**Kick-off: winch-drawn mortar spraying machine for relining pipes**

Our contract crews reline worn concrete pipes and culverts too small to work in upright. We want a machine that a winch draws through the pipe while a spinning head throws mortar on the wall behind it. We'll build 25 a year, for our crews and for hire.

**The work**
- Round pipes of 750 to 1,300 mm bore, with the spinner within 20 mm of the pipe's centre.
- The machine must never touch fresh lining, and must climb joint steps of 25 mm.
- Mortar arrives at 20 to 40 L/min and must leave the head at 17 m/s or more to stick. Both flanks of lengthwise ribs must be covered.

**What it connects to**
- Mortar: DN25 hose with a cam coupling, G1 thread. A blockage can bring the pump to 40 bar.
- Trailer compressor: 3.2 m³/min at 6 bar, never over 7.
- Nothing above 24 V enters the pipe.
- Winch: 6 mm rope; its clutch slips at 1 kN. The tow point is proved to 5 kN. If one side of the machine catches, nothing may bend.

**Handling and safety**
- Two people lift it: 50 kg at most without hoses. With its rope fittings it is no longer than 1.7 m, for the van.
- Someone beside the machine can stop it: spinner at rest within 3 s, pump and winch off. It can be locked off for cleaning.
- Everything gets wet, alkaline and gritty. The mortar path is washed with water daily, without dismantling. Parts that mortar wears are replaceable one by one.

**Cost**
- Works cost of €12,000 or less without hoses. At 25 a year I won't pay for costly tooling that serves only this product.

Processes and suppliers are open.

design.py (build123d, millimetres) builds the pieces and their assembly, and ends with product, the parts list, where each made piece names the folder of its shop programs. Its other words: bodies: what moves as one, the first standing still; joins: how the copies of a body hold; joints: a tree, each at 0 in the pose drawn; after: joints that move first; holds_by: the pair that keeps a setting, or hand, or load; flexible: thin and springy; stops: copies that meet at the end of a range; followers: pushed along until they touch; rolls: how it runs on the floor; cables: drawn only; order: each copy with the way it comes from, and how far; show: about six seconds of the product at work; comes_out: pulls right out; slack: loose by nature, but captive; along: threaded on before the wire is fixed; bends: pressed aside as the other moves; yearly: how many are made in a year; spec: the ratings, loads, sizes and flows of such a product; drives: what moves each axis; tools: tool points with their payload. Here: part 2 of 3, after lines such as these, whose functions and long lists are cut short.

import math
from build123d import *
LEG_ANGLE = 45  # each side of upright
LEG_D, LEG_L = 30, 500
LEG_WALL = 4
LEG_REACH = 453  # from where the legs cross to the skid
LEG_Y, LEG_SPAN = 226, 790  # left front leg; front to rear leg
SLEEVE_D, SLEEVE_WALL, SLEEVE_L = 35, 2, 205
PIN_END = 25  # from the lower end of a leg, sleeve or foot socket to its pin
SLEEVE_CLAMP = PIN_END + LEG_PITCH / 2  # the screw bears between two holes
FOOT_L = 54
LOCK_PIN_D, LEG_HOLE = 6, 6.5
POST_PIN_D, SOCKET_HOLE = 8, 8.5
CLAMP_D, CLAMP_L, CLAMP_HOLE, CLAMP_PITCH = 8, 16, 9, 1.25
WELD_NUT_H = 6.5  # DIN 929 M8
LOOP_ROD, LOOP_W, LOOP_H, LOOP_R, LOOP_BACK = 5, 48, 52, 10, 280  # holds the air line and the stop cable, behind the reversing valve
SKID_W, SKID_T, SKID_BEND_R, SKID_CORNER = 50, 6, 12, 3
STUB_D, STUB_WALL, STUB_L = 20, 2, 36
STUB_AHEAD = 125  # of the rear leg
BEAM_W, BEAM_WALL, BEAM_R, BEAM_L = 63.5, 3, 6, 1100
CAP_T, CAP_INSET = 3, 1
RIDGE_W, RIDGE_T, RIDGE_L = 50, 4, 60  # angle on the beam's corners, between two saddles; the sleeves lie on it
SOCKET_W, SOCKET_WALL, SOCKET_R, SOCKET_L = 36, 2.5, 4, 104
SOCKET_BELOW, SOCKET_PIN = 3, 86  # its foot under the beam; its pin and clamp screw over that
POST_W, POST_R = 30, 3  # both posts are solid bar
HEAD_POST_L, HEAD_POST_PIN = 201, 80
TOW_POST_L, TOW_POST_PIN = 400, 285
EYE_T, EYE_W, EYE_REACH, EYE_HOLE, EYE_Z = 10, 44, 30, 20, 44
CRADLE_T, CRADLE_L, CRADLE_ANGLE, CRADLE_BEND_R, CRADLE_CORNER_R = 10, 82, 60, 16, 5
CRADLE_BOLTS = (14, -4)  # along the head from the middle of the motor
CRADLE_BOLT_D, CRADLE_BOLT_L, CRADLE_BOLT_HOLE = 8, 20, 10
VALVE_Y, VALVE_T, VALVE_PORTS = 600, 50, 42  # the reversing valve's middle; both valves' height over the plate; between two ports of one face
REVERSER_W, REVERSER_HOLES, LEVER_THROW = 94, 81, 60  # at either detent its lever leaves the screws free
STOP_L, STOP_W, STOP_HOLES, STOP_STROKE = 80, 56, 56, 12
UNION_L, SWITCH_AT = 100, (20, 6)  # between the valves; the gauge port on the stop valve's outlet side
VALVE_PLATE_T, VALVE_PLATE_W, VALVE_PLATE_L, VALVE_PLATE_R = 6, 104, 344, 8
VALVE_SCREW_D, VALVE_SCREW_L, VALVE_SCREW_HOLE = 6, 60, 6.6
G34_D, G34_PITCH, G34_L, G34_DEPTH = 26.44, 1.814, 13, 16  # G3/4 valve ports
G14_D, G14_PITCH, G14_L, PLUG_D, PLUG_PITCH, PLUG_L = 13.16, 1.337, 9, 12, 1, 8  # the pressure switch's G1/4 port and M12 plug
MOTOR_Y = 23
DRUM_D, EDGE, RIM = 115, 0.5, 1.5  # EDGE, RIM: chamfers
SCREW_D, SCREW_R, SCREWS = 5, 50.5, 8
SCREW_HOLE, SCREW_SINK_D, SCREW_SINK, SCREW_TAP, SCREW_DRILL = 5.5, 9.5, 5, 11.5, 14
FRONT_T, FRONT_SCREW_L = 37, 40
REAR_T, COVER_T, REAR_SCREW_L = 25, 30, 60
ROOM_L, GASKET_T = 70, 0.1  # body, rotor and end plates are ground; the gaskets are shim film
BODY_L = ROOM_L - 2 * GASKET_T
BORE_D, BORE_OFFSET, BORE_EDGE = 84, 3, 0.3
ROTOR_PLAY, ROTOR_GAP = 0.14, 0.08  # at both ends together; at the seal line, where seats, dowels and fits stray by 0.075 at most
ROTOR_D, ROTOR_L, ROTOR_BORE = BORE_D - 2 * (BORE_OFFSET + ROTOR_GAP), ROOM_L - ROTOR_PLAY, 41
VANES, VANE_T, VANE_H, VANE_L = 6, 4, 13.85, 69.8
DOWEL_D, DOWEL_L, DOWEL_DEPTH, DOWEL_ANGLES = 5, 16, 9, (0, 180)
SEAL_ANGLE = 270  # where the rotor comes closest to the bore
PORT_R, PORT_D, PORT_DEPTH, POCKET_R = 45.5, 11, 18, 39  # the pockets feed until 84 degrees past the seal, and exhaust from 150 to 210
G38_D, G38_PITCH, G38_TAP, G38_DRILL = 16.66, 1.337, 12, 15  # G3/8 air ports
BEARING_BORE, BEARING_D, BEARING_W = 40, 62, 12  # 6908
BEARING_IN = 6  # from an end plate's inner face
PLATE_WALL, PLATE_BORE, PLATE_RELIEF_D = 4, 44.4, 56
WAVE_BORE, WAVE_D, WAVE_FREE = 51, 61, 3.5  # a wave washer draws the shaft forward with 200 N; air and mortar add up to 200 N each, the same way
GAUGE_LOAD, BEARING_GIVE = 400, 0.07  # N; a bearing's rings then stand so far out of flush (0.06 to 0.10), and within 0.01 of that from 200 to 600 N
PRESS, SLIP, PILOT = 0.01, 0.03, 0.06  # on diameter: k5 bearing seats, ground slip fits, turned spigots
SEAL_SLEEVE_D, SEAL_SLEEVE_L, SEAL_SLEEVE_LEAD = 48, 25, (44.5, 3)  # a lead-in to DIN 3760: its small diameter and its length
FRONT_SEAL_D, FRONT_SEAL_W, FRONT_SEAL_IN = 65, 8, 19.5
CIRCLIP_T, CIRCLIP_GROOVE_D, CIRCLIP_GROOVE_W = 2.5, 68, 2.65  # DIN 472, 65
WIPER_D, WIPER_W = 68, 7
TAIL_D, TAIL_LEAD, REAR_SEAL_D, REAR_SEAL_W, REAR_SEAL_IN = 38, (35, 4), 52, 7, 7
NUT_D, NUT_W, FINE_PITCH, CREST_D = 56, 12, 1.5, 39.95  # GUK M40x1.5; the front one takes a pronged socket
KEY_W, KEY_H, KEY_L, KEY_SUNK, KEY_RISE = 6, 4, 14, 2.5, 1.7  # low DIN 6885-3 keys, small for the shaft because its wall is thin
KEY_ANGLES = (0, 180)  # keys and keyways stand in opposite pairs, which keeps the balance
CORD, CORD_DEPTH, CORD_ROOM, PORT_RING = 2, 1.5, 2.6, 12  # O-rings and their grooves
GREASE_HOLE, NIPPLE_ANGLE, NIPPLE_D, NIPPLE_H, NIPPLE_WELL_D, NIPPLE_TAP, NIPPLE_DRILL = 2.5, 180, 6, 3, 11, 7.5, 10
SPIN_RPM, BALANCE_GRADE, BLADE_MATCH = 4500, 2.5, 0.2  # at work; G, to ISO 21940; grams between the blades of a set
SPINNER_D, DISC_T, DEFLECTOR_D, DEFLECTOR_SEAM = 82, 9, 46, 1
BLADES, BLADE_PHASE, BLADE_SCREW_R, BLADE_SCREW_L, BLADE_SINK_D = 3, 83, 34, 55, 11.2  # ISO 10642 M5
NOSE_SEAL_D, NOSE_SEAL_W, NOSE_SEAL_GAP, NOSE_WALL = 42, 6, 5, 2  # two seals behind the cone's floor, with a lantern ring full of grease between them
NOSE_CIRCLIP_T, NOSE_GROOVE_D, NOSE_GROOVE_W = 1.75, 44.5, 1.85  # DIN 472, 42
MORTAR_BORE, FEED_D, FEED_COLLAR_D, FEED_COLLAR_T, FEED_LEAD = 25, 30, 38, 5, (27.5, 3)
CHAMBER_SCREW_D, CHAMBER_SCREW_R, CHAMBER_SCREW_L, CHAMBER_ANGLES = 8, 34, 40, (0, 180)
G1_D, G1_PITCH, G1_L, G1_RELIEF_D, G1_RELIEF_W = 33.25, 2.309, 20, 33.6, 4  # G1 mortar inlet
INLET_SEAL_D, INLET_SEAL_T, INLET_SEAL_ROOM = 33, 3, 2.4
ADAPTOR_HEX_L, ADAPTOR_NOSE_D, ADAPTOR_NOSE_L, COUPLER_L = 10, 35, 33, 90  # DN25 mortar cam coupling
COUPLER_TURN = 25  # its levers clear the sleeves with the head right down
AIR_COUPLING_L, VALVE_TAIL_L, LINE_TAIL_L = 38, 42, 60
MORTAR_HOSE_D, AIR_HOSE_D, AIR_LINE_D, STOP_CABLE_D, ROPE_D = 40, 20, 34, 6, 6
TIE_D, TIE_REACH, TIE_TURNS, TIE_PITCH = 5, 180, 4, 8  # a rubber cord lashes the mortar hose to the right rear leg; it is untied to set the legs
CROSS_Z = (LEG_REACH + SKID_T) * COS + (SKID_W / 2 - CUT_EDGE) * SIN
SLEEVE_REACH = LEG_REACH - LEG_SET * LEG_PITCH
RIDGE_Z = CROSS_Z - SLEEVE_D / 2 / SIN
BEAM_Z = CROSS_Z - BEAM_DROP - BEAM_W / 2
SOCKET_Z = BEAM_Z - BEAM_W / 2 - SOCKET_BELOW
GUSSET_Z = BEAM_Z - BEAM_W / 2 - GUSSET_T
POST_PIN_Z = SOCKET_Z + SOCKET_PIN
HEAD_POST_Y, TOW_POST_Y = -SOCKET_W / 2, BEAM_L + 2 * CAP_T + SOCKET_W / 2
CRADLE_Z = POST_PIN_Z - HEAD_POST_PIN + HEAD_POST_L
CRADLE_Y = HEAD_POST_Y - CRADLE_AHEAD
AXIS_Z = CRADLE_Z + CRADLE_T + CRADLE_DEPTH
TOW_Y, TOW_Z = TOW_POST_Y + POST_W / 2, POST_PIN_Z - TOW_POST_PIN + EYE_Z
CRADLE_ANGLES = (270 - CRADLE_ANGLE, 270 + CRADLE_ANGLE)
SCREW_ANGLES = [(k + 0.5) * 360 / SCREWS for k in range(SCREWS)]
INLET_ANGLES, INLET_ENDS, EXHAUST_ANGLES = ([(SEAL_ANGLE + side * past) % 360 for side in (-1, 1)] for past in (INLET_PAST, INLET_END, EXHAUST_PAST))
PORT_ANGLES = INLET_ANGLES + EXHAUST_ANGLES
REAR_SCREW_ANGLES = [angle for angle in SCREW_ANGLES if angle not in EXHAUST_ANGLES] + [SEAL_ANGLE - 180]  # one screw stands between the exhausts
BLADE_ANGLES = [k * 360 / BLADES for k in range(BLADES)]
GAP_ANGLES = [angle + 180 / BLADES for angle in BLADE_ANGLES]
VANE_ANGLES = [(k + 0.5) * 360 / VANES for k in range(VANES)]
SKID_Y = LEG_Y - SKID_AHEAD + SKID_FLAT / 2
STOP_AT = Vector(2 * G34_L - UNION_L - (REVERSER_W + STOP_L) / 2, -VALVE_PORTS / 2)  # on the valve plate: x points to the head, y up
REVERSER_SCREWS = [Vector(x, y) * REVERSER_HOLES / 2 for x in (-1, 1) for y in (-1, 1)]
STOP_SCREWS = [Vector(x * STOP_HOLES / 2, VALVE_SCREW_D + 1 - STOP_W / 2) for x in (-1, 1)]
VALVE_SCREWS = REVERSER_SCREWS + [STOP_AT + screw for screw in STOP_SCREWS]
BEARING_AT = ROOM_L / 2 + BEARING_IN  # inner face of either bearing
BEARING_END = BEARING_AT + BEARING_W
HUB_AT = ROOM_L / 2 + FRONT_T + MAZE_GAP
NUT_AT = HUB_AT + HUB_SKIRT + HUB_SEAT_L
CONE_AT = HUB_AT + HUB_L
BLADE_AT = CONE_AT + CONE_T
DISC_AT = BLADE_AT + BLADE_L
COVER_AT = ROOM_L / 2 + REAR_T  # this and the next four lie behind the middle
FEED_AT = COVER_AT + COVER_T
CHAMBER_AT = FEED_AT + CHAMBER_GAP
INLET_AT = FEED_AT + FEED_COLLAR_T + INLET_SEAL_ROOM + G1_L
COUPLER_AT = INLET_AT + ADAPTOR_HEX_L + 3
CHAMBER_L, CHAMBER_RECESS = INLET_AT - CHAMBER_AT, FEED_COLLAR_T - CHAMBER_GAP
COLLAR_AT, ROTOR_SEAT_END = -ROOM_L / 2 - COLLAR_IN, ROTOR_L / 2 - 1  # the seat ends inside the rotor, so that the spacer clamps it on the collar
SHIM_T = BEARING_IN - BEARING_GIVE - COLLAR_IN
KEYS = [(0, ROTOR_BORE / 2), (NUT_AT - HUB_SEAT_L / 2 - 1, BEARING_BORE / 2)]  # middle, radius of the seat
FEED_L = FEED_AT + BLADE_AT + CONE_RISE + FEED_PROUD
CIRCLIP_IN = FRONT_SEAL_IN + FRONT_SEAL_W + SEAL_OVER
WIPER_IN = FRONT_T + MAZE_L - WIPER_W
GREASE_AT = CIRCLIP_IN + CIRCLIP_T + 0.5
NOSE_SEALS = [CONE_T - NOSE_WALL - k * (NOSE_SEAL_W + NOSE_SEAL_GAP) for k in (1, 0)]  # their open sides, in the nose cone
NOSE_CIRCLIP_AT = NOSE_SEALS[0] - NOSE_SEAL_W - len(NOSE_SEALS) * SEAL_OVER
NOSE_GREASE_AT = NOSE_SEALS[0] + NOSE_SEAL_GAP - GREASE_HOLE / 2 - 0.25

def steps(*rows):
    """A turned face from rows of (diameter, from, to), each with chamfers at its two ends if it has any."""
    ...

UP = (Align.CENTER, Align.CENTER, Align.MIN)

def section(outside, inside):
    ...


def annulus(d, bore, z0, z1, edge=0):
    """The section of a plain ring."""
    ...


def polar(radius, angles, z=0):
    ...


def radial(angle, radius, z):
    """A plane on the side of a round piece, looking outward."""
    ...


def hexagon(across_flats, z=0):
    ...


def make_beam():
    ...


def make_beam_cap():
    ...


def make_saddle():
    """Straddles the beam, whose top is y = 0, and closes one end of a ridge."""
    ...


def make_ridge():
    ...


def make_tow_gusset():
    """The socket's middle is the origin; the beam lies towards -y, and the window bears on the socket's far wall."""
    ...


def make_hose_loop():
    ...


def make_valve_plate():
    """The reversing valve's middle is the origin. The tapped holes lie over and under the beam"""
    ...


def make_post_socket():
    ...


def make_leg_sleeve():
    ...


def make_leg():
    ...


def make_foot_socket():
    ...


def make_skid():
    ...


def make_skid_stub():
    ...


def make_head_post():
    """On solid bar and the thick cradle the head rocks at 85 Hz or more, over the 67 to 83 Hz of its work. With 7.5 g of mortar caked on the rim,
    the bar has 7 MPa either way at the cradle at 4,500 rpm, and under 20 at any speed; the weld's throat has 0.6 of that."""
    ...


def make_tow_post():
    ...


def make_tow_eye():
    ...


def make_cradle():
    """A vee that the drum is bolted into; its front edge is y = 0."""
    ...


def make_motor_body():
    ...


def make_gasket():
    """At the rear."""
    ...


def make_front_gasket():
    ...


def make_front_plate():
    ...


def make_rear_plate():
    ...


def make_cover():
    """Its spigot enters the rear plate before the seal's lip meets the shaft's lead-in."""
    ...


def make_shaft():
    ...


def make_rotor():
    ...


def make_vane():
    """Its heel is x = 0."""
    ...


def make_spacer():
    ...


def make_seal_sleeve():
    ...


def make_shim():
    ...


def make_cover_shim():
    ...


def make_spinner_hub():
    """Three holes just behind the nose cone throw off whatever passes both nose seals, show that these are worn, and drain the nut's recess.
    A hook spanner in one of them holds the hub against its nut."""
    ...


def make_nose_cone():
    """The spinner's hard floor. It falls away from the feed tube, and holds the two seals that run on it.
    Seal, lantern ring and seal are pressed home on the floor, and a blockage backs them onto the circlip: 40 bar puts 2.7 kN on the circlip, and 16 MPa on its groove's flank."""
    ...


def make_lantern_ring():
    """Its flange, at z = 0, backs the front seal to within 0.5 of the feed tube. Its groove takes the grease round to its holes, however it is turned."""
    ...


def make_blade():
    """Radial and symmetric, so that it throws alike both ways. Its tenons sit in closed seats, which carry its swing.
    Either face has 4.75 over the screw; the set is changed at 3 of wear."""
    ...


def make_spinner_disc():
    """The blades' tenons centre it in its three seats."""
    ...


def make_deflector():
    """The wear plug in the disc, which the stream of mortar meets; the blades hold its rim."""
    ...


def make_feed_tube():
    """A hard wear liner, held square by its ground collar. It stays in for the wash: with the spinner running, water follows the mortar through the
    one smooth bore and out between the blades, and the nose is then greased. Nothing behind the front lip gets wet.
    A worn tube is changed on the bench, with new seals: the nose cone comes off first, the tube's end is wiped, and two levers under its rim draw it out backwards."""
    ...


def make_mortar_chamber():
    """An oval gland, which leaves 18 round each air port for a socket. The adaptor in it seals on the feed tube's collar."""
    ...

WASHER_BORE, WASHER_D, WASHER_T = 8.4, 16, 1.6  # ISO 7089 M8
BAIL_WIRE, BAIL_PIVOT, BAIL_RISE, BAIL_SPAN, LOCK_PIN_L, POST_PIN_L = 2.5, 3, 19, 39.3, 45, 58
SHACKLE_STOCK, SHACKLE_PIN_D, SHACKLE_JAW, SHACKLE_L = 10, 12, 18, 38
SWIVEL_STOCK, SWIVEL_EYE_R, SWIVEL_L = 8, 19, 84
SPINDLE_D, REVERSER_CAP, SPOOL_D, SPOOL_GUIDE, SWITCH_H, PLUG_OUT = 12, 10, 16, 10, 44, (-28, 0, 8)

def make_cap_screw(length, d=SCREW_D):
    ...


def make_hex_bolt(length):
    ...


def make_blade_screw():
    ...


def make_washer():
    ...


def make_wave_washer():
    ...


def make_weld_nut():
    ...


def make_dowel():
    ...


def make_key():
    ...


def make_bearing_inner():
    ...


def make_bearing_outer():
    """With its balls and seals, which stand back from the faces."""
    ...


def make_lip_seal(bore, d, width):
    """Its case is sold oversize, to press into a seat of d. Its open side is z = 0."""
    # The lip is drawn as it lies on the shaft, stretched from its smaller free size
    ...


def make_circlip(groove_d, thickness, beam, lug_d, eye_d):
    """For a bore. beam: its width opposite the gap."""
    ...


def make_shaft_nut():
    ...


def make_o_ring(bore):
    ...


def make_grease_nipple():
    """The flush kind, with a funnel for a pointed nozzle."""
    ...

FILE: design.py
def make_air_coupling():
    """A hose tail whose screw swivels, with the ferrule that is crimped on the whip hose."""
    with BuildPart() as coupling:
        revolve(section(steps((G38_D, -9, 0, 1, 0), (15, 0, 11), (AIR_HOSE_D + 3, 11, AIR_COUPLING_L, 1, 0.5)), steps((0, -9, AIR_COUPLING_L))), Axis.Z)
        extrude(hexagon(19), 8)
        Hole(5)
    return coupling.part


def make_valve_tail(hose_d, bore, length):
    """A G3/4 hose tail with its ferrule."""
    with BuildPart() as tail:
        revolve(section(steps((G34_D, -G34_L, 0, 1, 0), (hose_d - 5, 0, 14), (hose_d + 3, 14, length, 1, 0.5)), steps((0, -G34_L, length))), Axis.Z)
        extrude(hexagon(32), 10)
        Hole(bore / 2)
    return tail.part


def make_silencer(thread_d, thread_l, across_flats, length):
    with BuildPart() as silencer:
        revolve(section(steps((thread_d, -thread_l, 0, 1, 0), (across_flats - 1, 0, length, 0, 2)), steps((0, -thread_l, length))), Axis.Z)
        extrude(hexagon(across_flats), 7)
        revolve(annulus(0.75 * thread_d, 0, -thread_l, length - 3), Axis.Z, mode=Mode.SUBTRACT)
    return silencer.part


def valve_port(side, half, y=0):
    """The mouth of a port in a valve's front (1) or rear (-1) face, looking outward."""
    return Plane((side * half, y, VALVE_T / 2), x_dir=(0, 1, 0), z_dir=(side, 0, 0)).location


REVERSER_PORTS = [valve_port(side, REVERSER_W / 2, y * VALVE_PORTS / 2) for side in (1, -1) for y in (1, -1)]  # two to the motor, exhaust, supply
STOP_PORTS = [valve_port(side, STOP_L / 2) for side in (1, -1)]  # outlet, inlet
SPOOL = Plane((0, 0, VALVE_T / 2), x_dir=(1, 0, 0), z_dir=(0, 1, 0))


def make_reversing_valve():
    """It lies on the plate at z = 0."""
    with BuildPart() as valve:
        with BuildSketch():
            RectangleRounded(REVERSER_W, REVERSER_W, 5)
        extrude(amount=VALVE_T)
        revolve(annulus(72, SPINDLE_D + 0.1, VALVE_T - 2, VALVE_T + REVERSER_CAP, 1.5), Axis.Z)
        with Locations(*REVERSER_PORTS):
            Hole(G34_D / 2, G34_DEPTH)
        with Locations(*REVERSER_SCREWS):
            Hole(VALVE_SCREW_HOLE / 2)
    return valve.part


def make_reversing_lever():
    """Its hub stands on z = 0, and it points along +x."""
    with BuildPart() as lever:
        revolve(section(steps((SPINDLE_D, 1 - REVERSER_CAP, 0), (32, 0, 20, 0, 2)), steps((0, 1 - REVERSER_CAP, 20))), Axis.Z)
        with Locations(radial(0, 0, 10)):
            Cylinder(5, 100, align=UP)
        with Locations((105, 0, 10)):
            Sphere(13)
    return lever.part


def make_stop_valve():
    """It lies on the plate at z = 0, and vents through a sintered disc in its underside."""
    with BuildPart() as valve:
        Box(STOP_L, STOP_W, VALVE_T, align=UP)
        chamfer(valve.edges().filter_by(Axis.X), 2)
        with Locations(SPOOL):
            Cylinder(SPOOL_D / 2 + 4, STOP_W / 2 + SPOOL_GUIDE, align=UP)
            Hole(SPOOL_D / 2 + 0.05)
        with Locations(SPOOL.offset(-STOP_W / 2)), Locations((STOP_L / 4, 0)):
            Hole(8, 1.5)
        with Locations(*STOP_PORTS):
            Hole(G34_D / 2, G34_DEPTH)
        with Locations((*SWITCH_AT, VALVE_T)):
            Hole(G14_D / 2, G14_L + 1)
        with Locations(*STOP_SCREWS):
            Hole(VALVE_SCREW_HOLE / 2)
    return valve.part


def make_stop_button():
    """The palm button on its spool. Pushed, it stays in, and the spool's tail shows a hole for a padlock."""
    tail, under = -STOP_W / 2, STOP_W / 2 + SPOOL_GUIDE + STOP_STROKE
    with BuildPart() as button:
        revolve(section(steps((SPOOL_D, tail, under, EDGE, 0), (40, under, under + 17, 1, 0)), steps((0, tail, under + 17))), Axis.Z)
        fillet(button.edges().sort_by(Axis.Z)[-1], 9)
        with Locations(radial(0, 0, tail + STOP_STROKE / 2)):
            Hole(3.5)
    return button.part


def make_valve_union():
    """Two G3/4 nipples and a union nut; z = 0 is the first valve's face."""
    with BuildPart() as union:
        revolve(annulus(G34_D, 0, -G34_L, UNION_L - G34_L, 1), Axis.Z)
        extrude(hexagon(36, UNION_L / 2 - G34_L - 10), 20)
        Hole(10)
    return union.part


def make_pressure_switch():
    with BuildPart() as switch:
        revolve(section(steps((G14_D, -G14_L, 0, 1, 0), (22, 0, SWITCH_H - PLUG_L - 2, 0, 1), (PLUG_D, SWITCH_H - PLUG_L - 2, SWITCH_H)), steps((0, -G14_L, SWITCH_H))), Axis.Z)
        extrude(hexagon(24), 14)
    return switch.part


def make_switch_plug():
    """An angled, keyed M12 plug; z = 0 lies on the switch's socket."""
    with BuildPart() as plug:
        revolve(section(steps((15, -PLUG_L, 15, EDGE, 2)), steps((PLUG_D, -PLUG_L, 0), (0, 0, 15))), Axis.Z)
        with Locations(radial(180, 0, PLUG_OUT[2])):
            Cylinder(5, -PLUG_OUT[0], align=UP)
    return plug.part


def make_inlet_seal():
    with BuildPart() as seal:
        revolve(annulus(INLET_SEAL_D, MORTAR_BORE, 0, INLET_SEAL_T), Axis.Z)
    return seal.part


def make_cam_adaptor():
    end = ADAPTOR_HEX_L + ADAPTOR_NOSE_L
    with BuildPart() as adaptor:
        revolve(section(steps((G1_D, -G1_L, 0, 1.5, 0), (ADAPTOR_NOSE_D, 0, end, 0, 1)), steps((0, -G1_L, end))), Axis.Z)
        extrude(hexagon(41), ADAPTOR_HEX_L)
        with Locations((0, 0, end - 18)):
            Torus(ADAPTOR_NOSE_D / 2 + 3, 7, mode=Mode.SUBTRACT)
        Hole(MORTAR_BORE / 2)
    return adaptor.part


def make_cam_coupler():
    """With its two levers shut, their pull rings, and the hose's ferrule."""
    with BuildPart() as coupler:
        revolve(section(steps((50, 0, 42, 1, 3), (34, 42, 46), (MORTAR_HOSE_D + 2, 46, COUPLER_L, 1, 0.5)), steps((ADAPTOR_NOSE_D + 0.3, 0, ADAPTOR_NOSE_L - 3), (MORTAR_BORE, ADAPTOR_NOSE_L - 3, COUPLER_L))), Axis.Z)
        with PolarLocations(28, 2), Locations((0, 0, 4)):
            Box(12, 16, 18, align=UP)
        with PolarLocations(30, 2), Locations((0, 0, 12)):
            Box(6, 9, 48, align=UP)
        with PolarLocations(36, 2), Locations((0, 0, 65)):
            Torus(11, 1.2, rotation=(90, 0, 0))
    return coupler.part


def make_lock_pin():
    with BuildPart() as pin:
        revolve(section(steps((LOCK_PIN_D, -LOCK_PIN_L, 0, 0.6, 0), (13, 0, 7, 0.5, 1.5)), steps((0, -LOCK_PIN_L, 7))), Axis.Z)
        with Locations(radial(0, 0, BAIL_PIVOT)):
            Hole(BAIL_WIRE / 2 + 0.15)
    return pin.part


def make_lock_pin_bail():
    """Spring wire that turns in the pin's head and springs over its tip with an eye."""
    root, tip, eye = Vector(-8.5, 0, BAIL_PIVOT), Vector(0, 0, BAIL_PIVOT - BAIL_SPAN), (LOCK_PIN_D + BAIL_WIRE) / 2 + 0.1
    rise = Vector(0, BAIL_RISE, 0)
    with BuildPart() as bail:
        with BuildLine() as path:
            Line(root, root + rise)
            ThreePointArc(root + rise, (root + tip) / 2 + rise + Vector(0, (root - tip).length / 2, 0), tip + rise)
            Line(tip + rise, tip + Vector(0, eye, 0))
        with BuildSketch(Plane(root, z_dir=rise)):
            Circle(BAIL_WIRE / 2 - 0.05)
        sweep(path=path.line)
        with Locations(radial(0, 0, BAIL_PIVOT)):
            Cylinder(BAIL_WIRE / 2, 20)
        with Locations(tip):
            Torus(eye, BAIL_WIRE / 2)
    return bail.part


def make_leg_plug():
    """Keeps mortar out of the leg's top"""
    # Its ribs are 1.5 larger than the bore, and are drawn folded, as fitted
    rib = LEG_D - 2 * LEG_WALL + 0.1
    with BuildPart() as plug:
        revolve(section(steps((rib, -12, 0, 1, 0), (LEG_D - 0.5, 0, 3, 0, 1)), steps((rib - 5, -12, 0), (0, 0, 3))), Axis.Z)
        for z in (-8, -3.5):
            revolve(annulus(LEG_D, rib - 2, z, z + 2.5), Axis.Z, mode=Mode.SUBTRACT)
    return plug.part


def make_post_pin():
    with BuildPart() as pin:
        revolve(section(steps((POST_PIN_D, -POST_PIN_L, 0, 0.6, 0), (13, 0, 10, 0.5, 1.5)), steps((0, -POST_PIN_L, 10))), Axis.Z)
        with Locations((0, -9, 6)):
            Torus(9, 1, rotation=(0, 20, 0))
    return pin.part


def make_shackle():
    """Its pin lies along x, and its bow reaches towards +y."""
    leg = (SHACKLE_JAW + SHACKLE_STOCK) / 2
    with BuildPart() as bow:
        with BuildLine() as path:
            Line((-leg, 0), (-leg, SHACKLE_L))
            ThreePointArc((-leg, SHACKLE_L), (0, SHACKLE_L + leg), (leg, SHACKLE_L))
            Line((leg, SHACKLE_L), (leg, 0))
        with BuildSketch(Plane((-leg, 0, 0), z_dir=(0, 1, 0))):
            Circle(SHACKLE_STOCK / 2)
        sweep(path=path.line)
        with Locations(*[Plane.YZ.offset(x) for x in (-leg, leg)]):
            Cylinder(SHACKLE_PIN_D, SHACKLE_STOCK + 1)
        with Locations(Plane.YZ):
            Hole(SHACKLE_PIN_D / 2)
    return bow.part


def make_shackle_pin():
    grip = SHACKLE_JAW + 2 * SHACKLE_STOCK + 1
    with BuildPart() as pin:
        revolve(section(steps((SHACKLE_PIN_D, -grip, 0, 1, 0), (18, 0, 3)), steps((0, -grip, 3))), Axis.Z)
        Box(16, 6, 18, align=UP)
        with Locations(radial(90, 0, 11)):
            Hole(2.5)
    return pin.part


def make_swivel():
    """Two eyes along y, the first about the origin. A break pin across its barrel holds the two halves together."""
    with BuildPart() as swivel:
        with Locations(Plane.YZ), Locations((0, 0), (SWIVEL_L, 0)):
            Torus(SWIVEL_EYE_R, SWIVEL_STOCK / 2)
        with Locations(Plane.XZ.offset(-SWIVEL_L / 2)):
            Cylinder(11, SWIVEL_L - 2 * SWIVEL_EYE_R)
        with Locations(Plane.YZ), Locations((SWIVEL_L / 2, 0)):
            Cylinder(2, 24)
    return swivel.part


# ---------------------------------------------------------------- where the pieces stand
LEGS = [(side, LEG_Y + k * LEG_SPAN + (side > 0) * SLEEVE_D) for side in (-1, 1) for k in (0, 1)]  # left front, left rear, right front, right rear
SKIDS = [(side, SKID_Y) for side in (-1, 1)]
RIDGES = [y + SLEEVE_D / 2 for side, y in LEGS[:2]]  # their middles
SOCKETS = [Pos(0, y, SOCKET_Z) for y in (HEAD_POST_Y, TOW_POST_Y)]
HEAD = Pos(0, MOTOR_Y, AXIS_Z) * Rot(90, 0, 0)
BACK = HEAD * Rot(0, 180, 0)
SPIN = HEAD * Rot(0, 0, BLADE_PHASE)
PLATE = Plane((-BEAM_W / 2, VALVE_Y, BEAM_Z), x_dir=(0, -1, 0), z_dir=(-1, 0, 0)).location
REVERSER = PLATE * Pos(0, 0, VALVE_PLATE_T)
LEVER = REVERSER * Pos(0, 0, VALVE_T + REVERSER_CAP) * Rot(0, 0, 90 + LEVER_THROW / 2)
STOP = REVERSER * Pos(STOP_AT)
SWITCH = STOP * Pos(*SWITCH_AT, VALVE_T)
LOOP = REVERSER * Pos(-LOOP_BACK, STOP_AT.Y) * Rot(0, -90, 0)
FLIP = Rot(180, 0, 0)  # turns a seal's open side towards the mortar
SHACKLE_Y = TOW_Y + EYE_REACH + (EYE_HOLE - SHACKLE_PIN_D) / 2
SWIVEL_Y = SHACKLE_Y + SHACKLE_L + SHACKLE_JAW / 2 + SWIVEL_EYE_R - SWIVEL_STOCK / 2 - 0.5


def on_leg(side, y, reach):
    """A place on a leg's axis, reach from the crossing; z runs up the leg."""
    return Pos(0, y, CROSS_Z) * Rot(0, -side * LEG_ANGLE, 0) * Pos(0, 0, -reach)


def pin_place(side, y, reach):
    """A wire-lock pin through a sleeve or foot socket that ends at reach, from the sled's nearer end, its bail upright."""
    return Pos(on_leg(side, y, reach - PIN_END).position) * Rot(0, 0, 180 * (y > LEG_SPAN)) * Rot(90, 0, 0) * Pos(0, 0, SLEEVE_D / 2)


def clamp_places(leg_offset, post_offset):
    """On the clamp screws' axes, looking outward: four legs, then two posts."""
    return [on_leg(*leg, SLEEVE_REACH) * radial(90, leg_offset, SLEEVE_CLAMP).location for leg in LEGS] + [socket * radial(90, post_offset, SOCKET_PIN).location for socket in SOCKETS]


def vane_heel(angle):
    """How far from the shaft's axis a vane's heel stands, with its tip on the bore."""
    a = math.radians(angle + BLADE_PHASE - SEAL_ANGLE - 180)
    return BORE_OFFSET * math.cos(a) + math.sqrt((BORE_D / 2 - VANE_T / 2) ** 2 - (BORE_OFFSET * math.sin(a)) ** 2) + VANE_T / 2 - VANE_H


CLAMP_SCREWS = clamp_places(LEG_D / 2 + CLAMP_L, POST_W / 2 + CLAMP_L)
CRADLE_SEATS = [HEAD * radial(angle, DRUM_D / 2 + CRADLE_T, z).location for angle in CRADLE_ANGLES for z in CRADLE_BOLTS]
CHAMBER_SEATS = [BACK * Pos(p) for p in polar(CHAMBER_SCREW_R, CHAMBER_ANGLES, INLET_AT)]
NIPPLES = [
    HEAD * radial(NIPPLE_ANGLE, DRUM_D / 2, ROOM_L / 2 + GREASE_AT).location,
    *[SPIN * radial(angle, SPINNER_D / 2 - NIPPLE_H, CONE_AT + NOSE_GREASE_AT).location for angle in GAP_ANGLES]]
AIR_PORTS = [BACK * Pos(p) for p in polar(PORT_R, INLET_ANGLES, COVER_AT + COVER_T)]
SLEEVE_PINS, FOOT_PINS = ([pin_place(*at, reach) for at in LEGS] for reach in (SLEEVE_REACH, LEG_REACH))
POST_PINS = [Pos(SOCKET_W / 2, y, POST_PIN_Z) * Rot(90, 90, 0) for y in (HEAD_POST_Y, TOW_POST_Y)]

if __name__ == "__main__":
    beam_cap, saddle, post_socket, leg_sleeve, leg, foot_socket = make_beam_cap(), make_saddle(), make_post_socket(), make_leg_sleeve(), make_leg(), make_foot_socket()
    skid, skid_stub, vane, blade = make_skid(), make_skid_stub(), make_vane(), make_blade()
    weld_nut, clamp_screw, cradle_bolt, lock_pin, bail, post_pin = make_weld_nut(), make_hex_bolt(CLAMP_L), make_hex_bolt(CRADLE_BOLT_L), make_lock_pin(), make_lock_pin_bail(), make_post_pin()
    front_screw, rear_screw, blade_screw, chamber_screw = make_cap_screw(FRONT_SCREW_L), make_cap_screw(REAR_SCREW_L), make_blade_screw(), make_hex_bolt(CHAMBER_SCREW_L)
    cradle_washer, chamber_washer, dowel, key, shaft_nut = make_washer(), make_washer(), make_dowel(), make_key(), make_shaft_nut()
    bearing_inner, bearing_outer, port_ring, air_coupling = make_bearing_inner(), make_bearing_outer(), make_o_ring(PORT_RING), make_air_coupling()
    ridge, leg_plug, grease_nipple, silencer = make_ridge(), make_leg_plug(), make_grease_nipple(), make_silencer(G38_D, 9, 19, 55)
    valve_screw, valve_tail = make_cap_screw(VALVE_SCREW_L, VALVE_SCREW_D), make_valve_tail(AIR_HOSE_D, 10.5, VALVE_TAIL_L)
    nose_seal = make_lip_seal(FEED_D - SLIP, NOSE_SEAL_D, NOSE_SEAL_W)
    assembly = Compound(children=[
        Pos(0, CAP_T, BEAM_Z) * Rot(-90, 0, 0) * make_beam(),  # Beam-1
        *[Pos(0, y, BEAM_Z) * Rot(-90, 0, 0) * beam_cap for y in (0, CAP_T + BEAM_L)],  # Beam cap
        *[Pos(0, y - RIDGE_L / 2, RIDGE_Z) * Rot(-90, 0, LEG_ANGLE) * ridge for y in RIDGES],  # Ridge
        *[Pos(0, y + end * RIDGE_L / 2, BEAM_Z + BEAM_W / 2) * Rot(90, 90 + 90 * end, 0) * saddle for end in (-1, 1) for y in RIDGES],  # Saddle
        PLATE * make_valve_plate(),  # Valve plate-1
        LOOP * make_hose_loop(),  # Hose loop-1
        REVERSER * make_reversing_valve(),  # Reversing valve-1
        LEVER * make_reversing_lever(),  # Reversing lever-1
        *[REVERSER * port * valve_tail for port in REVERSER_PORTS[:2]],  # Valve tail
        REVERSER * REVERSER_PORTS[2] * make_silencer(G34_D, G34_L, 32, 58),  # Return silencer-1
        REVERSER * REVERSER_PORTS[3] * make_valve_union(),  # Valve union-1
        STOP * make_stop_valve(),  # Stop valve-1
        STOP * SPOOL.location * make_stop_button(),  # Stop button-1
        STOP * STOP_PORTS[1] * make_valve_tail(AIR_LINE_D, 20, LINE_TAIL_L),  # Line tail-1
        SWITCH * make_pressure_switch(),  # Pressure switch-1
        SWITCH * Pos(0, 0, SWITCH_H) * make_switch_plug(),  # Switch plug-1
        *[REVERSER * Pos(p) * Pos(0, 0, VALVE_T) * valve_screw for p in VALVE_SCREWS],  # Valve screw
        *[place * post_socket for place in SOCKETS],  # Post socket
        Pos(0, TOW_POST_Y, GUSSET_Z) * make_tow_gusset(),  # Tow gusset-1
        *[on_leg(*at, SLEEVE_REACH) * leg_sleeve for at in LEGS],  # Leg sleeve
        *[place * weld_nut for place in clamp_places(SLEEVE_D / 2, SOCKET_W / 2)],  # Weld nut
        *[place * clamp_screw for place in CLAMP_SCREWS],  # Clamp screw
        *[on_leg(*at, LEG_REACH) * leg for at in LEGS],  # Leg
        *[on_leg(*at, LEG_REACH - LEG_L) * leg_plug for at in LEGS],  # Leg plug
        *[on_leg(*at, LEG_REACH) * foot_socket for at in LEGS],  # Foot socket
        *[on_leg(*at, LEG_REACH + SKID_T) * skid for at in SKIDS],  # Skid

        *[on_leg(side, y - STUB_AHEAD, LEG_REACH) * Pos(-side * (SKID_W - STUB_D) / 2, 0, 0) * skid_stub for side, y in LEGS[1::2]],  # Skid stub
        *[place * lock_pin for place in SLEEVE_PINS + FOOT_PINS],  # Lock pin
        *[place * bail for place in SLEEVE_PINS + FOOT_PINS],  # Lock pin bail
        *[place * post_pin for place in POST_PINS],  # Post pin
        Pos(0, TOW_POST_Y, POST_PIN_Z - TOW_POST_PIN) * make_tow_post(),  # Tow post-1
        Plane.YZ.offset(-EYE_T / 2).location * Pos(TOW_Y, TOW_Z) * make_tow_eye(),  # Tow eye-1
        Pos(0, SHACKLE_Y, TOW_Z) * make_shackle(),  # Shackle-1
        Pos(SHACKLE_JAW / 2 + SHACKLE_STOCK + 0.5, SHACKLE_Y, TOW_Z) * Rot(0, 90, 0) * make_shackle_pin(),  # Shackle pin-1
        Pos(0, SWIVEL_Y, TOW_Z) * make_swivel(),  # Swivel-1
        Pos(0, HEAD_POST_Y, POST_PIN_Z - HEAD_POST_PIN) * make_head_post(),  # Head post-1
        Pos(0, CRADLE_Y, CRADLE_Z) * make_cradle(),  # Cradle-1
        *[place * cradle_washer for place in CRADLE_SEATS],  # Cradle washer
        *[place * Pos(0, 0, WASHER_T) * cradle_bolt for place in CRADLE_SEATS],  # Cradle bolt
        HEAD * make_motor_body(),  # Motor body-1
        HEAD * Pos(0, 0, BODY_L / 2) * make_front_gasket(),  # Front gasket-1
        BACK * Pos(0, 0, BODY_L / 2) * make_gasket(),  # Gasket-1
        *[end * Pos(p) * dowel for end in (HEAD, BACK) for p in polar(SCREW_R, DOWEL_ANGLES, (ROOM_L - GASKET_T - DOWEL_L) / 2)],  # Dowel
        HEAD * Pos(0, 0, ROOM_L / 2) * make_front_plate(),  # Front plate-1
        BACK * Pos(0, 0, ROOM_L / 2) * make_rear_plate(),  # Rear plate-1
        BACK * Pos(0, 0, COVER_AT) * make_cover(),  # Cover-1
        *[HEAD * Pos(p) * front_screw for p in polar(SCREW_R, SCREW_ANGLES, ROOM_L / 2 + FRONT_T - SCREW_SINK)],  # Front screw
        *[BACK * Pos(p) * rear_screw for p in polar(SCREW_R, REAR_SCREW_ANGLES, COVER_AT + COVER_T - SCREW_SINK)],  # Rear screw
        *[end * Pos(0, 0, BEARING_AT + give) * bearing_outer for end, give in ((HEAD, BEARING_GIVE), (BACK, 0))],  # Bearing outer ring
        *[end * Pos(0, 0, BEARING_AT - give) * bearing_inner for end, give in ((HEAD, 0), (BACK, BEARING_GIVE))],  # Bearing inner ring
        BACK * Pos(0, 0, BEARING_END) * make_cover_shim(),  # Cover shim-1
        HEAD * Pos(0, 0, ROOM_L / 2 + PLATE_WALL) * make_wave_washer(),  # Wave washer-1
        HEAD * Pos(0, 0, ROOM_L / 2 + FRONT_SEAL_IN) * make_lip_seal(SEAL_SLEEVE_D, FRONT_SEAL_D, FRONT_SEAL_W),  # Front seal-1
        HEAD * Pos(0, 0, ROOM_L / 2 + WIPER_IN + WIPER_W) * FLIP * make_lip_seal(SEAL_SLEEVE_D, WIPER_D, WIPER_W),  # Wiper seal-1
        BACK * Pos(0, 0, COVER_AT + REAR_SEAL_IN) * make_lip_seal(TAIL_D, REAR_SEAL_D, REAR_SEAL_W),  # Rear seal-1
        HEAD * Pos(0, 0, ROOM_L / 2 + CIRCLIP_IN) * make_circlip(CIRCLIP_GROOVE_D, CIRCLIP_T, 5.8, 7.6, 3),  # Circlip-1
        BACK * Pos(0, 0, COVER_AT - CORD_DEPTH / 2) * make_o_ring(BEARING_D),  # Cover O-ring-1
        *[BACK * Pos(p) * port_ring for p in polar(PORT_R, PORT_ANGLES, COVER_AT - CORD_DEPTH / 2)],  # Port O-ring
        *[place * grease_nipple for place in NIPPLES],  # Grease nipple
        *[place * air_coupling for place in AIR_PORTS],  # Air coupling
        *[BACK * Pos(p) * silencer for p in polar(PORT_R, EXHAUST_ANGLES, COVER_AT + COVER_T)],  # Silencer
        SPIN * make_shaft(),  # Shaft-1
        SPIN * make_rotor(),  # Rotor-1
        *[SPIN * radial(angle, radius - KEY_SUNK, z).location * key for z, radius in KEYS for angle in KEY_ANGLES],  # Key
        *[SPIN * Rot(0, 0, angle) * Pos(vane_heel(angle), 0, 0) * vane for angle in VANE_ANGLES],  # Vane
        HEAD * Pos(0, 0, COLLAR_AT - SHIM_T) * make_shim(),  # Shim-1
        HEAD * Pos(0, 0, ROTOR_L / 2) * make_spacer(),  # Spacer-1
        HEAD * Pos(0, 0, BEARING_END) * make_seal_sleeve(),  # Seal sleeve-1
        *[place * shaft_nut for place in (HEAD * Pos(0, 0, NUT_AT), BACK * Pos(0, 0, BEARING_END - BEARING_GIVE))],  # Shaft nut
        SPIN * Pos(0, 0, HUB_AT) * make_spinner_hub(),  # Spinner hub-1
        SPIN * Pos(0, 0, CONE_AT) * make_nose_cone(),  # Nose cone-1
        *[HEAD * Pos(0, 0, CONE_AT + z) * FLIP * nose_seal for z in NOSE_SEALS],  # Nose seal
        SPIN * Pos(0, 0, CONE_AT + NOSE_SEALS[1] - NOSE_SEAL_W) * FLIP * make_lantern_ring(),  # Lantern ring-1
        SPIN * Pos(0, 0, CONE_AT + NOSE_CIRCLIP_AT) * FLIP * make_circlip(NOSE_GROOVE_D, NOSE_CIRCLIP_T, 4.1, 5.4, 2.5),  # Nose circlip-1
        *[SPIN * Rot(0, 0, angle) * Pos(0, 0, BLADE_AT) * blade for angle in BLADE_ANGLES],  # Blade
        SPIN * Pos(0, 0, DISC_AT) * make_spinner_disc(),  # Spinner disc-1
        SPIN * Pos(0, 0, DISC_AT) * make_deflector(),  # Deflector-1
        *[SPIN * Pos(p) * blade_screw for p in polar(BLADE_SCREW_R, BLADE_ANGLES, DISC_AT + DISC_T)],  # Blade screw
        HEAD * Pos(0, 0, -FEED_AT) * make_feed_tube(),  # Feed tube-1
        BACK * Pos(0, 0, CHAMBER_AT) * make_mortar_chamber(),  # Mortar chamber-1
        *[place * chamber_washer for place in CHAMBER_SEATS],  # Chamber washer
        *[place * Pos(0, 0, WASHER_T) * chamber_screw for place in CHAMBER_SEATS],  # Chamber screw
        BACK * Pos(0, 0, FEED_AT + FEED_COLLAR_T) * make_inlet_seal(),  # Inlet seal-1
        BACK * Pos(0, 0, INLET_AT) * make_cam_adaptor(),  # Cam adaptor-1
        BACK * Pos(0, 0, COUPLER_AT) * Rot(0, 0, -COUPLER_TURN) * make_cam_coupler(),  # Cam coupler-1
    ])


# ---------------------------------------------------------------- the product
def made(name, material, finish, **more):
    return {name: {"folder": name.lower().replace(" ", "_"), "material": material, "finish": finish, **more}}


def thread(male, d, pitch, z0, z1):
    return [{"male": male, "d": d, "pitch": pitch, "from": [0, 0, z0], "to": [0, 0, z1]}]


def ports(places, d, pitch, depth):
    return [{"male": False, "d": d, "pitch": pitch, "from": spot(place), "to": spot(place * Pos(0, 0, -depth))} for place in places]


def copies(name, *numbers):
    return [f"{name}-{n}" for n in numbers]


def every(name, count):
    return copies(name, *range(1, count + 1))


def firsts(*names):
    return [f"{name}-1" for name in names]


def spot(place):
    return list(place.position)


def way(place, sign=1):
    return list(place.z_axis.direction * sign)


def put(names, direction=None, travel=0):
    names = [names] if isinstance(names, str) else names
    return {"put": names, "from": direction, "travel": travel} if direction else {"put": names}


STEEL, STRONG, STAINLESS, HARD, IRON = "mild steel S235", "structural steel S355", "stainless steel 304", "stainless steel 420", "cast iron"
ZINC, BRIGHT = "zinc steel", "stainless steel"
FRONT, REAR, ABOVE, BELOW, RIGHT, LEFT = [0, -1, 0], [0, 1, 0], [0, 0, 1], [0, 0, -1], [1, 0, 0], [-1, 0, 0]
CORNERS = ["left front", "left rear", "right front", "right rear"]
SETTINGS = [*CORNERS, "head post", "tow post"]
LEG_WAYS = [way(on_leg(*at, 0), -1) for at in LEGS]
REAR_SCREWS = every("Rear screw", len(REAR_SCREW_ANGLES))
KEY_WAYS = [way(SPIN * radial(angle, 0, 0).location) for angle in KEY_ANGLES]
CLAMP_OPEN, BAIL_OPEN = -360, 150
PIN_OUT = POST_PIN_L + 2
PIN_PULL = {**dict.fromkeys(CORNERS, LOCK_PIN_L - SLEEVE_WALL), **dict.fromkeys(SETTINGS[4:], POST_PIN_L - SOCKET_WALL)}  # until the leg or post is free
LEG_IN, HEAD_DOWN, TOW_UP = SLEEVE_REACH + FOOT_L - LEG_REACH, SOCKET_Z + SOCKET_L - CRADLE_Z, GUSSET_Z - TOW_Z - EYE_W / 2
LOCK_PIN = f"wire-lock pin {LOCK_PIN_D} x {LOCK_PIN_L}, with its bail"
BEARING = "ball bearing 6908-2RZ, 40 x 62 x 12, 10,000 rpm"
REVERSING_VALVE = "4/2 rotary hand lever valve G3/4, detented, 10 bar, 110 mm2"
STOP_VALVE = "3/2 lock-out valve G3/4 with red palm button, push to shut and vent, detented, for a padlock, 10 bar, 170 mm2"
COUPLING = "cam and groove mortar coupling DN25 PN50, G1 adaptor and hose coupler"
GAUGE_SHIM = f"Before anything is pressed on, gauge this motor's rear bearing in its plate under {GAUGE_LOAD} N, and grind the shim to the reading."
CHECK_GAP = f"With the rotor still open, hang {GAUGE_LOAD} N on the shaft's nose: a feeler finds {ROTOR_PLAY / 2:g} +-0.03 between rotor and rear plate."
GAUGE_COVER_SHIM = "Gauge the outer ring's depth in the rear plate and the cover's spigot, and grind the cover shim to 0 to 0.02 of play."
MATCH_BLADES = f"Weigh the blades, and take three that lie within {BLADE_MATCH} g."
BALANCE = f"Run the head on air on the balancing stand, and balance it in its own bearings, in two planes, to G{BALANCE_GRADE} at {SPIN_RPM} rpm. Mark hub, cone and disc in line."


def unlatched(*settings):
    """The clamp screws slackened and the bails swung off."""
    return {**{f"{s} clamp": CLAMP_OPEN for s in settings}, **{f"{s} bail": BAIL_OPEN for s in settings if s in CORNERS}}


def pulled(*settings):
    return {f"{s} pin": PIN_PULL[s] for s in settings}


def whip_hose(n, *between):
    """From one of the motor's inlets, over the front sleeves, to the reversing valve. It sags beside the beam, with slack for the head's highest hole."""
    return [AIR_ENDS[n], *[["frame", *point] for point in between], ["frame", spot(REVERSER * REVERSER_PORTS[n] * Pos(0, 0, VALVE_TAIL_L)), REAR]]


def trailing(start, out, up):
    """From the stop valve through the loop, under the left rear sleeve and down to the floor; out and up from the air line's middle."""
    x, y, z = spot(LOOP * Pos(VALVE_T / 2, 0, 0))
    return [["frame", spot(start), REAR], ["frame", [x - out, y, z + up], REAR], ["frame", [x + 6 - out, LEGS[1][1], z - 30 + up], [0, 1, -0.4]],
            ["frame", [-170 - out, HOSES_END, AIR_LINE_D / 2 + up], [-0.15, 1, 0]]]


def hose_tie(turn):
    """One turn round the leg and the hose that lies on it, square to the mean of their directions."""
    leg_way, hose_way = Vector(LEG_WAYS[3]), Vector(HOSE_WAY).normalized()
    mean = (leg_way + hose_way).normalized()
    side, slant = mean.cross(HOSE_OFF_LEG), mean.dot(leg_way)
    shift = (turn - (TIE_TURNS - 1) / 2) * TIE_PITCH / slant
    on_hose, on_tube = HOSE_ON_LEG + hose_way * shift, TIE_AT + leg_way * shift
    hose, leg = (MORTAR_HOSE_D + TIE_D) / 2, (LEG_D + TIE_D) / 2
    half = [(on_hose + side * hose / slant, -HOSE_OFF_LEG), (on_tube + side * leg / slant, -HOSE_OFF_LEG), (on_tube - HOSE_OFF_LEG * leg, -side)]
    rest = [(on_tube - side * leg / slant, HOSE_OFF_LEG), (on_hose - side * hose / slant, HOSE_OFF_LEG), (on_hose + HOSE_OFF_LEG * hose, side)]
    return [["frame", list(point), list(heading)] for point, heading in rest[-1:] + half + rest]


HOSES_END = 1800
HOSE_WAY, TIE_AT = [0.2, 1, -0.4], on_leg(*LEGS[3], TIE_REACH).position
HOSE_OFF_LEG = Vector(LEG_WAYS[3]).cross(Vector(HOSE_WAY)).normalized()
HOSE_ON_LEG = TIE_AT + HOSE_OFF_LEG * (LEG_D + MORTAR_HOSE_D + 1) / 2
HOSE_LANDING = ["frame", [210, 1640, MORTAR_HOSE_D / 2], [-0.03, 1, 0]]
AIR_ENDS = [["head", spot(port * Pos(0, 0, AIR_COUPLING_L)), REAR] for port in AIR_PORTS]
MORTAR_WAY = [BACK * Pos(0, 0, COUPLER_AT + COUPLER_L - 5), HEAD * Pos(0, 0, FEED_L - FEED_AT - 2)]
AIR_WAYS = [BACK * Pos(p) for p in polar(PORT_R, PORT_ANGLES, COVER_AT + COVER_T)]

product = {
    "name": "Mortar spincaster on a skid sled",
    "yearly": 25,
    "pieces": {
        **made("Beam", STEEL, ZINC), **made("Beam cap", STEEL, ZINC), **made("Saddle", STEEL, ZINC), **made("Post socket", STRONG, ZINC), **made("Hose loop", STEEL, ZINC),
        **made("Ridge", STRONG, ZINC), **made("Leg sleeve", STRONG, ZINC), **made("Leg", STRONG, ZINC), **made("Foot socket", STEEL, ZINC),
        **made("Skid", STEEL, ZINC), **made("Skid stub", STEEL, ZINC), **made("Head post", STRONG, ZINC), **made("Cradle", STEEL, ZINC),
        **made("Tow post", STRONG, ZINC), **made("Tow eye", STRONG, ZINC), **made("Tow gusset", STRONG, ZINC),
        **made("Motor body", IRON, "nickel"), **made("Gasket", "PET", "red plastic"),
        **made("Front plate", IRON, "nickel"), **made("Rear plate", IRON, "nickel"), **made("Cover", STAINLESS, BRIGHT),
        **made("Shaft", HARD, BRIGHT), **made("Rotor", "alloy steel 42CrMo4", "blackened steel"), **made("Vane", "phenolic laminate", "brown plastic"),
        **made("Spacer", STAINLESS, BRIGHT), **made("Seal sleeve", HARD, BRIGHT), **made("Shim", STAINLESS, BRIGHT),
        **made("Spinner hub", STAINLESS, BRIGHT), **made("Nose cone", HARD, BRIGHT), **made("Blade", "wear steel 450 HB", "nickel"),
        **made("Spinner disc", HARD, BRIGHT), **made("Deflector", HARD, BRIGHT), **made("Feed tube", HARD, BRIGHT),
        **made("Mortar chamber", STAINLESS, BRIGHT, threads=thread(False, G1_D, G1_PITCH, CHAMBER_RECESS + G1_RELIEF_W, CHAMBER_L)),
        **made("Front gasket", "PET", "red plastic"), **made("Cover shim", STAINLESS, BRIGHT), **made("Lantern ring", STAINLESS, BRIGHT), **made("Valve plate", STEEL, ZINC),
        "Weld nut": {"bought": "weld nut DIN 929 M8", "material": "steel", "finish": ZINC, "grams": 6, "threads": thread(False, CLAMP_D, CLAMP_PITCH, 0, WELD_NUT_H)},
        # Clamp screws have a nylon locking patch, and take 2 N m. So have the chamber's, which take 16 N m: 20 kN on steel, against 3.4 kN at 40 bar;
        # the joint then stays shut under 130 N m from the hose. All other screws go in with medium thread locker.
        "Clamp screw": {"bought": f"ISO4017 M{CLAMP_D}x{CLAMP_L}", "finish": BRIGHT},
        "Cradle bolt": {"bought": f"ISO4017 M{CRADLE_BOLT_D}x{CRADLE_BOLT_L}", "finish": BRIGHT},
        "Cradle washer": {"bought": f"ISO7089 M{CRADLE_BOLT_D}", "finish": BRIGHT},
        "Front screw": {"bought": f"ISO4762 M{SCREW_D}x{FRONT_SCREW_L}", "finish": BRIGHT},
        "Rear screw": {"bought": f"ISO4762 M{SCREW_D}x{REAR_SCREW_L}", "finish": BRIGHT},
        "Blade screw": {"bought": f"ISO10642 M{SCREW_D}x{BLADE_SCREW_L}", "finish": BRIGHT},
        "Chamber screw": {"bought": f"ISO4017 M{CHAMBER_SCREW_D}x{CHAMBER_SCREW_L}", "finish": BRIGHT},
        "Valve screw": {"bought": f"ISO4762 M{VALVE_SCREW_D}x{VALVE_SCREW_L}", "finish": BRIGHT},
        "Chamber washer": {"bought": f"ISO7089 M{CHAMBER_SCREW_D}", "finish": BRIGHT},
        "Dowel": {"bought": f"ISO2338 {DOWEL_D}x{DOWEL_L}"},
        "Key": {"bought": f"parallel key DIN 6885-3 {KEY_W} x {KEY_H} x {KEY_L}", "material": "steel", "finish": "steel", "grams": 2.4},
        "Bearing inner ring": {"bought": BEARING, "material": "bearing steel", "finish": "steel", "grams": 43},
        "Bearing outer ring": {"bought": BEARING, "material": "bearing steel", "finish": "steel", "grams": 69},
        "Wave washer": {"bought": f"bearing preload wave washer {WAVE_BORE} x {WAVE_D} x 0.5, free height {WAVE_FREE}, 200 N at {BEARING_IN - PLATE_WALL}",
                        "material": "spring steel", "finish": "blackened steel", "grams": 3.5},
        # Up to 3 bar leaks from under the vanes to the front and rear seals, which face the motor. The wiper and the nose seals face the mortar.
        # The sleeve and the feed tube enter every lip from its back; only the rear seal goes on lip first, over the shaft's 20 degree lead-in.
        "Front seal": {"bought": f"PTFE shaft lip seal {SEAL_SLEEVE_D} x {FRONT_SEAL_D} x {FRONT_SEAL_W}, 10 bar, 30 m/s", "material": "PTFE", "finish": "dark grey plastic", "grams": 36},
        "Wiper seal": {"bought": f"FKM wiper lip seal without spring {SEAL_SLEEVE_D} x {WIPER_D} x {WIPER_W}", "material": "rubber FKM", "finish": "brown rubber", "grams": 22},
        "Nose seal": {"bought": f"PTFE shaft lip seal {FEED_D} x {NOSE_SEAL_D} x {NOSE_SEAL_W}, 10 bar, 30 m/s", "material": "PTFE", "finish": "dark grey plastic", "grams": 13},
        "Rear seal": {"bought": f"PTFE shaft lip seal {TAIL_D} x {REAR_SEAL_D} x {REAR_SEAL_W}, 10 bar, 30 m/s", "material": "PTFE", "finish": "dark grey plastic", "grams": 22},
        "Circlip": {"bought": f"circlip DIN 472 {FRONT_SEAL_D} x {CIRCLIP_T}", "material": "stainless spring steel", "finish": BRIGHT, "grams": 17, "flexible": True},
        "Nose circlip": {"bought": f"circlip DIN 472 {NOSE_SEAL_D} x {NOSE_CIRCLIP_T}", "material": "stainless spring steel", "finish": BRIGHT, "grams": 5.4, "flexible": True},
        "Shaft nut": {"bought": "self-locking bearing nut GUK M40x1.5", "material": "stainless steel", "finish": BRIGHT, "grams": 90, "threads": thread(False, BEARING_BORE, FINE_PITCH, 0, NUT_W)},
        "Cover O-ring": {"bought": f"ORING {BEARING_D}x{CORD}", "material": "rubber NBR"},
        "Port O-ring": {"bought": f"ORING {PORT_RING}x{CORD}", "material": "rubber NBR"},
        "Inlet seal": {"bought": f"flat seal {INLET_SEAL_D} x {MORTAR_BORE} x {INLET_SEAL_T} EPDM", "material": "rubber EPDM", "finish": "black rubber", "grams": 1.4},
        "Grease nipple": {"bought": "flush grease nipple DIN 3405 A M6", "material": "stainless steel", "finish": BRIGHT, "grams": 2, "threads": thread(True, NIPPLE_D, 1, 0, -5.5)},
        "Air coupling": {"bought": "swivel hose tail G3/8 with sealant-coated thread and ferrule, for 13 mm hose, 16 bar", "material": "brass", "finish": "nickel", "grams": 60, "threads": thread(True, G38_D, G38_PITCH, 0, -9)},
        "Silencer": {"bought": "sintered exhaust silencer G3/8, long, 60 mm2", "material": "stainless steel", "finish": BRIGHT, "grams": 50, "threads": thread(True, G38_D, G38_PITCH, 0, -9)},
        "Reversing valve": {"bought": REVERSING_VALVE, "material": "aluminium", "finish": "dark grey paint", "grams": 760, "threads": ports(REVERSER_PORTS, G34_D, G34_PITCH, G34_DEPTH)},
        "Reversing lever": {"bought": REVERSING_VALVE, "material": "steel", "finish": "black paint", "grams": 130},
        "Stop valve": {"bought": STOP_VALVE, "material": "aluminium", "finish": "yellow paint", "grams": 420,
                       "threads": ports(STOP_PORTS, G34_D, G34_PITCH, G34_DEPTH) + ports([Pos(*SWITCH_AT, VALVE_T)], G14_D, G14_PITCH, G14_L + 1)},
        "Stop button": {"bought": STOP_VALVE, "material": "aluminium", "finish": "red paint", "grams": 80},
        "Valve union": {"bought": f"double nipple G3/4 x {UNION_L} with union nut and sealant-coated threads, 16 bar", "material": "brass", "finish": "nickel", "grams": 260,
                        "threads": thread(True, G34_D, G34_PITCH, 0, -G34_L) + thread(True, G34_D, G34_PITCH, UNION_L - 2 * G34_L, UNION_L - G34_L)},
        "Valve tail": {"bought": "swivel hose tail G3/4 with sealant-coated thread and ferrule, for 13 mm hose, 16 bar", "material": "brass", "finish": "nickel", "grams": 110, "threads": thread(True, G34_D, G34_PITCH, 0, -G34_L)},
        "Line tail": {"bought": "swivel hose tail G3/4 with sealant-coated thread and ferrule, for 25 mm hose, 16 bar", "material": "brass", "finish": "nickel", "grams": 170, "threads": thread(True, G34_D, G34_PITCH, 0, -G34_L)},
        "Return silencer": {"bought": "sintered exhaust silencer G3/4, 140 mm2", "material": "stainless steel", "finish": BRIGHT, "grams": 120, "threads": thread(True, G34_D, G34_PITCH, 0, -G34_L)},
        "Pressure switch": {"bought": "pressure switch G1/4 with two contacts that open under 2 bar, 24 V 2 A, IP67, M12 socket", "material": "stainless steel", "finish": BRIGHT, "grams": 85,
                            "threads": thread(True, G14_D, G14_PITCH, 0, -G14_L) + thread(True, PLUG_D, PLUG_PITCH, SWITCH_H, SWITCH_H - PLUG_L)},
        "Switch plug": {"bought": "angled M12 plug, A-keyed, 4 poles, IP67, moulded on its cable", "material": "TPU", "finish": "black plastic", "grams": 12, "threads": thread(False, PLUG_D, PLUG_PITCH, -PLUG_L, 0)},
        "Cam adaptor": {"bought": COUPLING, "material": "stainless steel", "finish": BRIGHT, "grams": 220, "threads": thread(True, G1_D, G1_PITCH, 0, -G1_L)},
        "Cam coupler": {"bought": COUPLING, "material": "stainless steel", "finish": BRIGHT, "grams": 520},
        "Lock pin": {"bought": LOCK_PIN, "material": "steel", "finish": ZINC, "grams": 17},
        "Lock pin bail": {"bought": LOCK_PIN, "material": "spring steel", "finish": ZINC, "grams": 5, "flexible": True},
        "Leg plug": {"bought": f"ribbed tube plug for {LEG_D} x {LEG_WALL} tube", "material": "HDPE", "finish": "grey plastic", "grams": 3.5},
        "Post pin": {"bought": "ball detent pin 8 x 50 with ring", "material": "stainless steel", "finish": BRIGHT, "grams": 34},
        "Shackle": {"bought": "dee shackle 10 mm, 10 kN", "material": "steel", "finish": ZINC, "grams": 115},
        "Shackle pin": {"bought": "dee shackle 10 mm, 10 kN", "material": "steel", "finish": ZINC, "grams": 50},
        "Swivel": {"bought": "breakaway rope swivel 8 mm, eye and eye, with a 1.5 kN break pin", "material": "steel", "finish": ZINC, "grams": 210},
    },
    "bodies": {
        "frame": ["Beam-1"],
        **{f"{name} legs": [*copies("Leg", a, a + 1), *copies("Leg plug", a, a + 1), *copies("Foot socket", a, a + 1), f"Skid-{n}", f"Skid stub-{n}"]
           for name, n, a in (("left", 1, 1), ("right", 2, 3))},
        "tow post": firsts("Tow post", "Tow eye"),
        "shackle": firsts("Shackle", "Shackle pin", "Swivel"),
        "head": [
            *firsts("Head post", "Cradle", "Motor body", "Front plate", "Rear plate", "Cover", "Front seal", "Wiper seal", "Rear seal", "Circlip", "Wave washer", "Cover O-ring", "Grease nipple",
                    "Gasket", "Front gasket", "Cover shim", "Feed tube", "Mortar chamber", "Inlet seal", "Cam adaptor", "Cam coupler"),
            *every("Cradle washer", 4), *every("Cradle bolt", 4), *every("Silencer", 2), *every("Dowel", 4), *every("Front screw", SCREWS), *REAR_SCREWS, *every("Bearing outer ring", 2),
            *every("Port O-ring", 4), *every("Air coupling", 2), *every("Chamber washer", 2), *every("Chamber screw", 2)],
        "spinner": [
            *firsts("Shaft", "Rotor", "Shim", "Spacer", "Seal sleeve", "Spinner hub", "Nose cone", "Lantern ring", "Nose circlip", "Spinner disc", "Deflector"), *copies("Grease nipple", 2, 3, 4),
            *every("Key", 4), *every("Bearing inner ring", 2), *every("Shaft nut", 2), *every("Nose seal", 2), *every("Blade", BLADES), *every("Blade screw", BLADES)],
        "stop button": ["Stop button-1"],
        "reversing lever": ["Reversing lever-1"],
        **{f"vane {n}": [f"Vane-{n}"] for n in range(1, VANES + 1)},
        **{f"{name} pin": [f"Lock pin-{n}"] for n, name in enumerate(CORNERS, 1)},
        **{f"{name} bail": [f"Lock pin bail-{n}"] for n, name in enumerate(CORNERS, 1)},
        **{f"{name} foot pin": [f"Lock pin-{n}", f"Lock pin bail-{n}"] for n, name in enumerate(CORNERS, 5)},
        **{f"{name} pin": [f"Post pin-{n}"] for n, name in enumerate(SETTINGS[4:], 1)},
        **{f"{name} clamp": [f"Clamp screw-{n}"] for n, name in enumerate(SETTINGS, 1)},
    },
    # All welds are MIG fillets and flare welds, made in a jig before plating. The cradle's is a fillet of 8 all round the head post, with its toes ground.
    "joins": [
        *[[f"Beam cap-{n}", other, "weld"] for n in (1, 2) for other in ("Beam-1", f"Post socket-{n}")],
        *[[piece, "Beam-1", "weld"] for piece in [*every("Ridge", 2), *every("Saddle", 4), "Tow gusset-1"]], ["Tow gusset-1", "Post socket-2", "weld"],
        *[[f"{name}-{n}", f"Ridge-{2 - n % 2}", "weld"] for n in range(1, 5) for name in ("Saddle", "Leg sleeve")],
        *[[f"Weld nut-{n}", other, "weld"] for n, other in enumerate(every("Leg sleeve", 4) + every("Post socket", 2), 1)],
        *[[f"Foot socket-{n}", f"Skid-{(n + 1) // 2}", "weld"] for n in range(1, 5)],
        *[[f"Skid stub-{n}", f"Skid-{n}", "weld"] for n in (1, 2)],
        ["Valve plate-1", "Beam-1", "weld"], ["Hose loop-1", "Valve plate-1", "weld"],
        ["Tow eye-1", "Tow post-1", "weld"], ["Cradle-1", "Head post-1", "weld"],
        ["Swivel-1", "Shackle-1", "linked"],  # the swivel's eyes turn on each other, and it swings in the shackle
        *[[f"Lock pin bail-{n}", f"Lock pin-{n}", "linked"] for n in range(5, 9)],  # the foot pins open and come out as the sleeves' pins do
        *[[f"Bearing inner ring-{n}", "Shaft-1", "press"] for n in (1, 2)],
        *[[f"Dowel-{n}", "Motor body-1", "press"] for n in range(1, 5)],  # m6 in H7, only a light drive fit, and shut in by the plates
        ["Front seal-1", "Front plate-1", "press"], ["Wiper seal-1", "Front plate-1", "press"], ["Rear seal-1", "Cover-1", "press"], ["Circlip-1", "Front plate-1", "snap"],
        *[[seal, "Nose cone-1", "press"] for seal in every("Nose seal", 2)], ["Nose circlip-1", "Nose cone-1", "snap"],
        *[[f"Leg plug-{n}", f"Leg-{n}", "press"] for n in range(1, 5)],
    ],
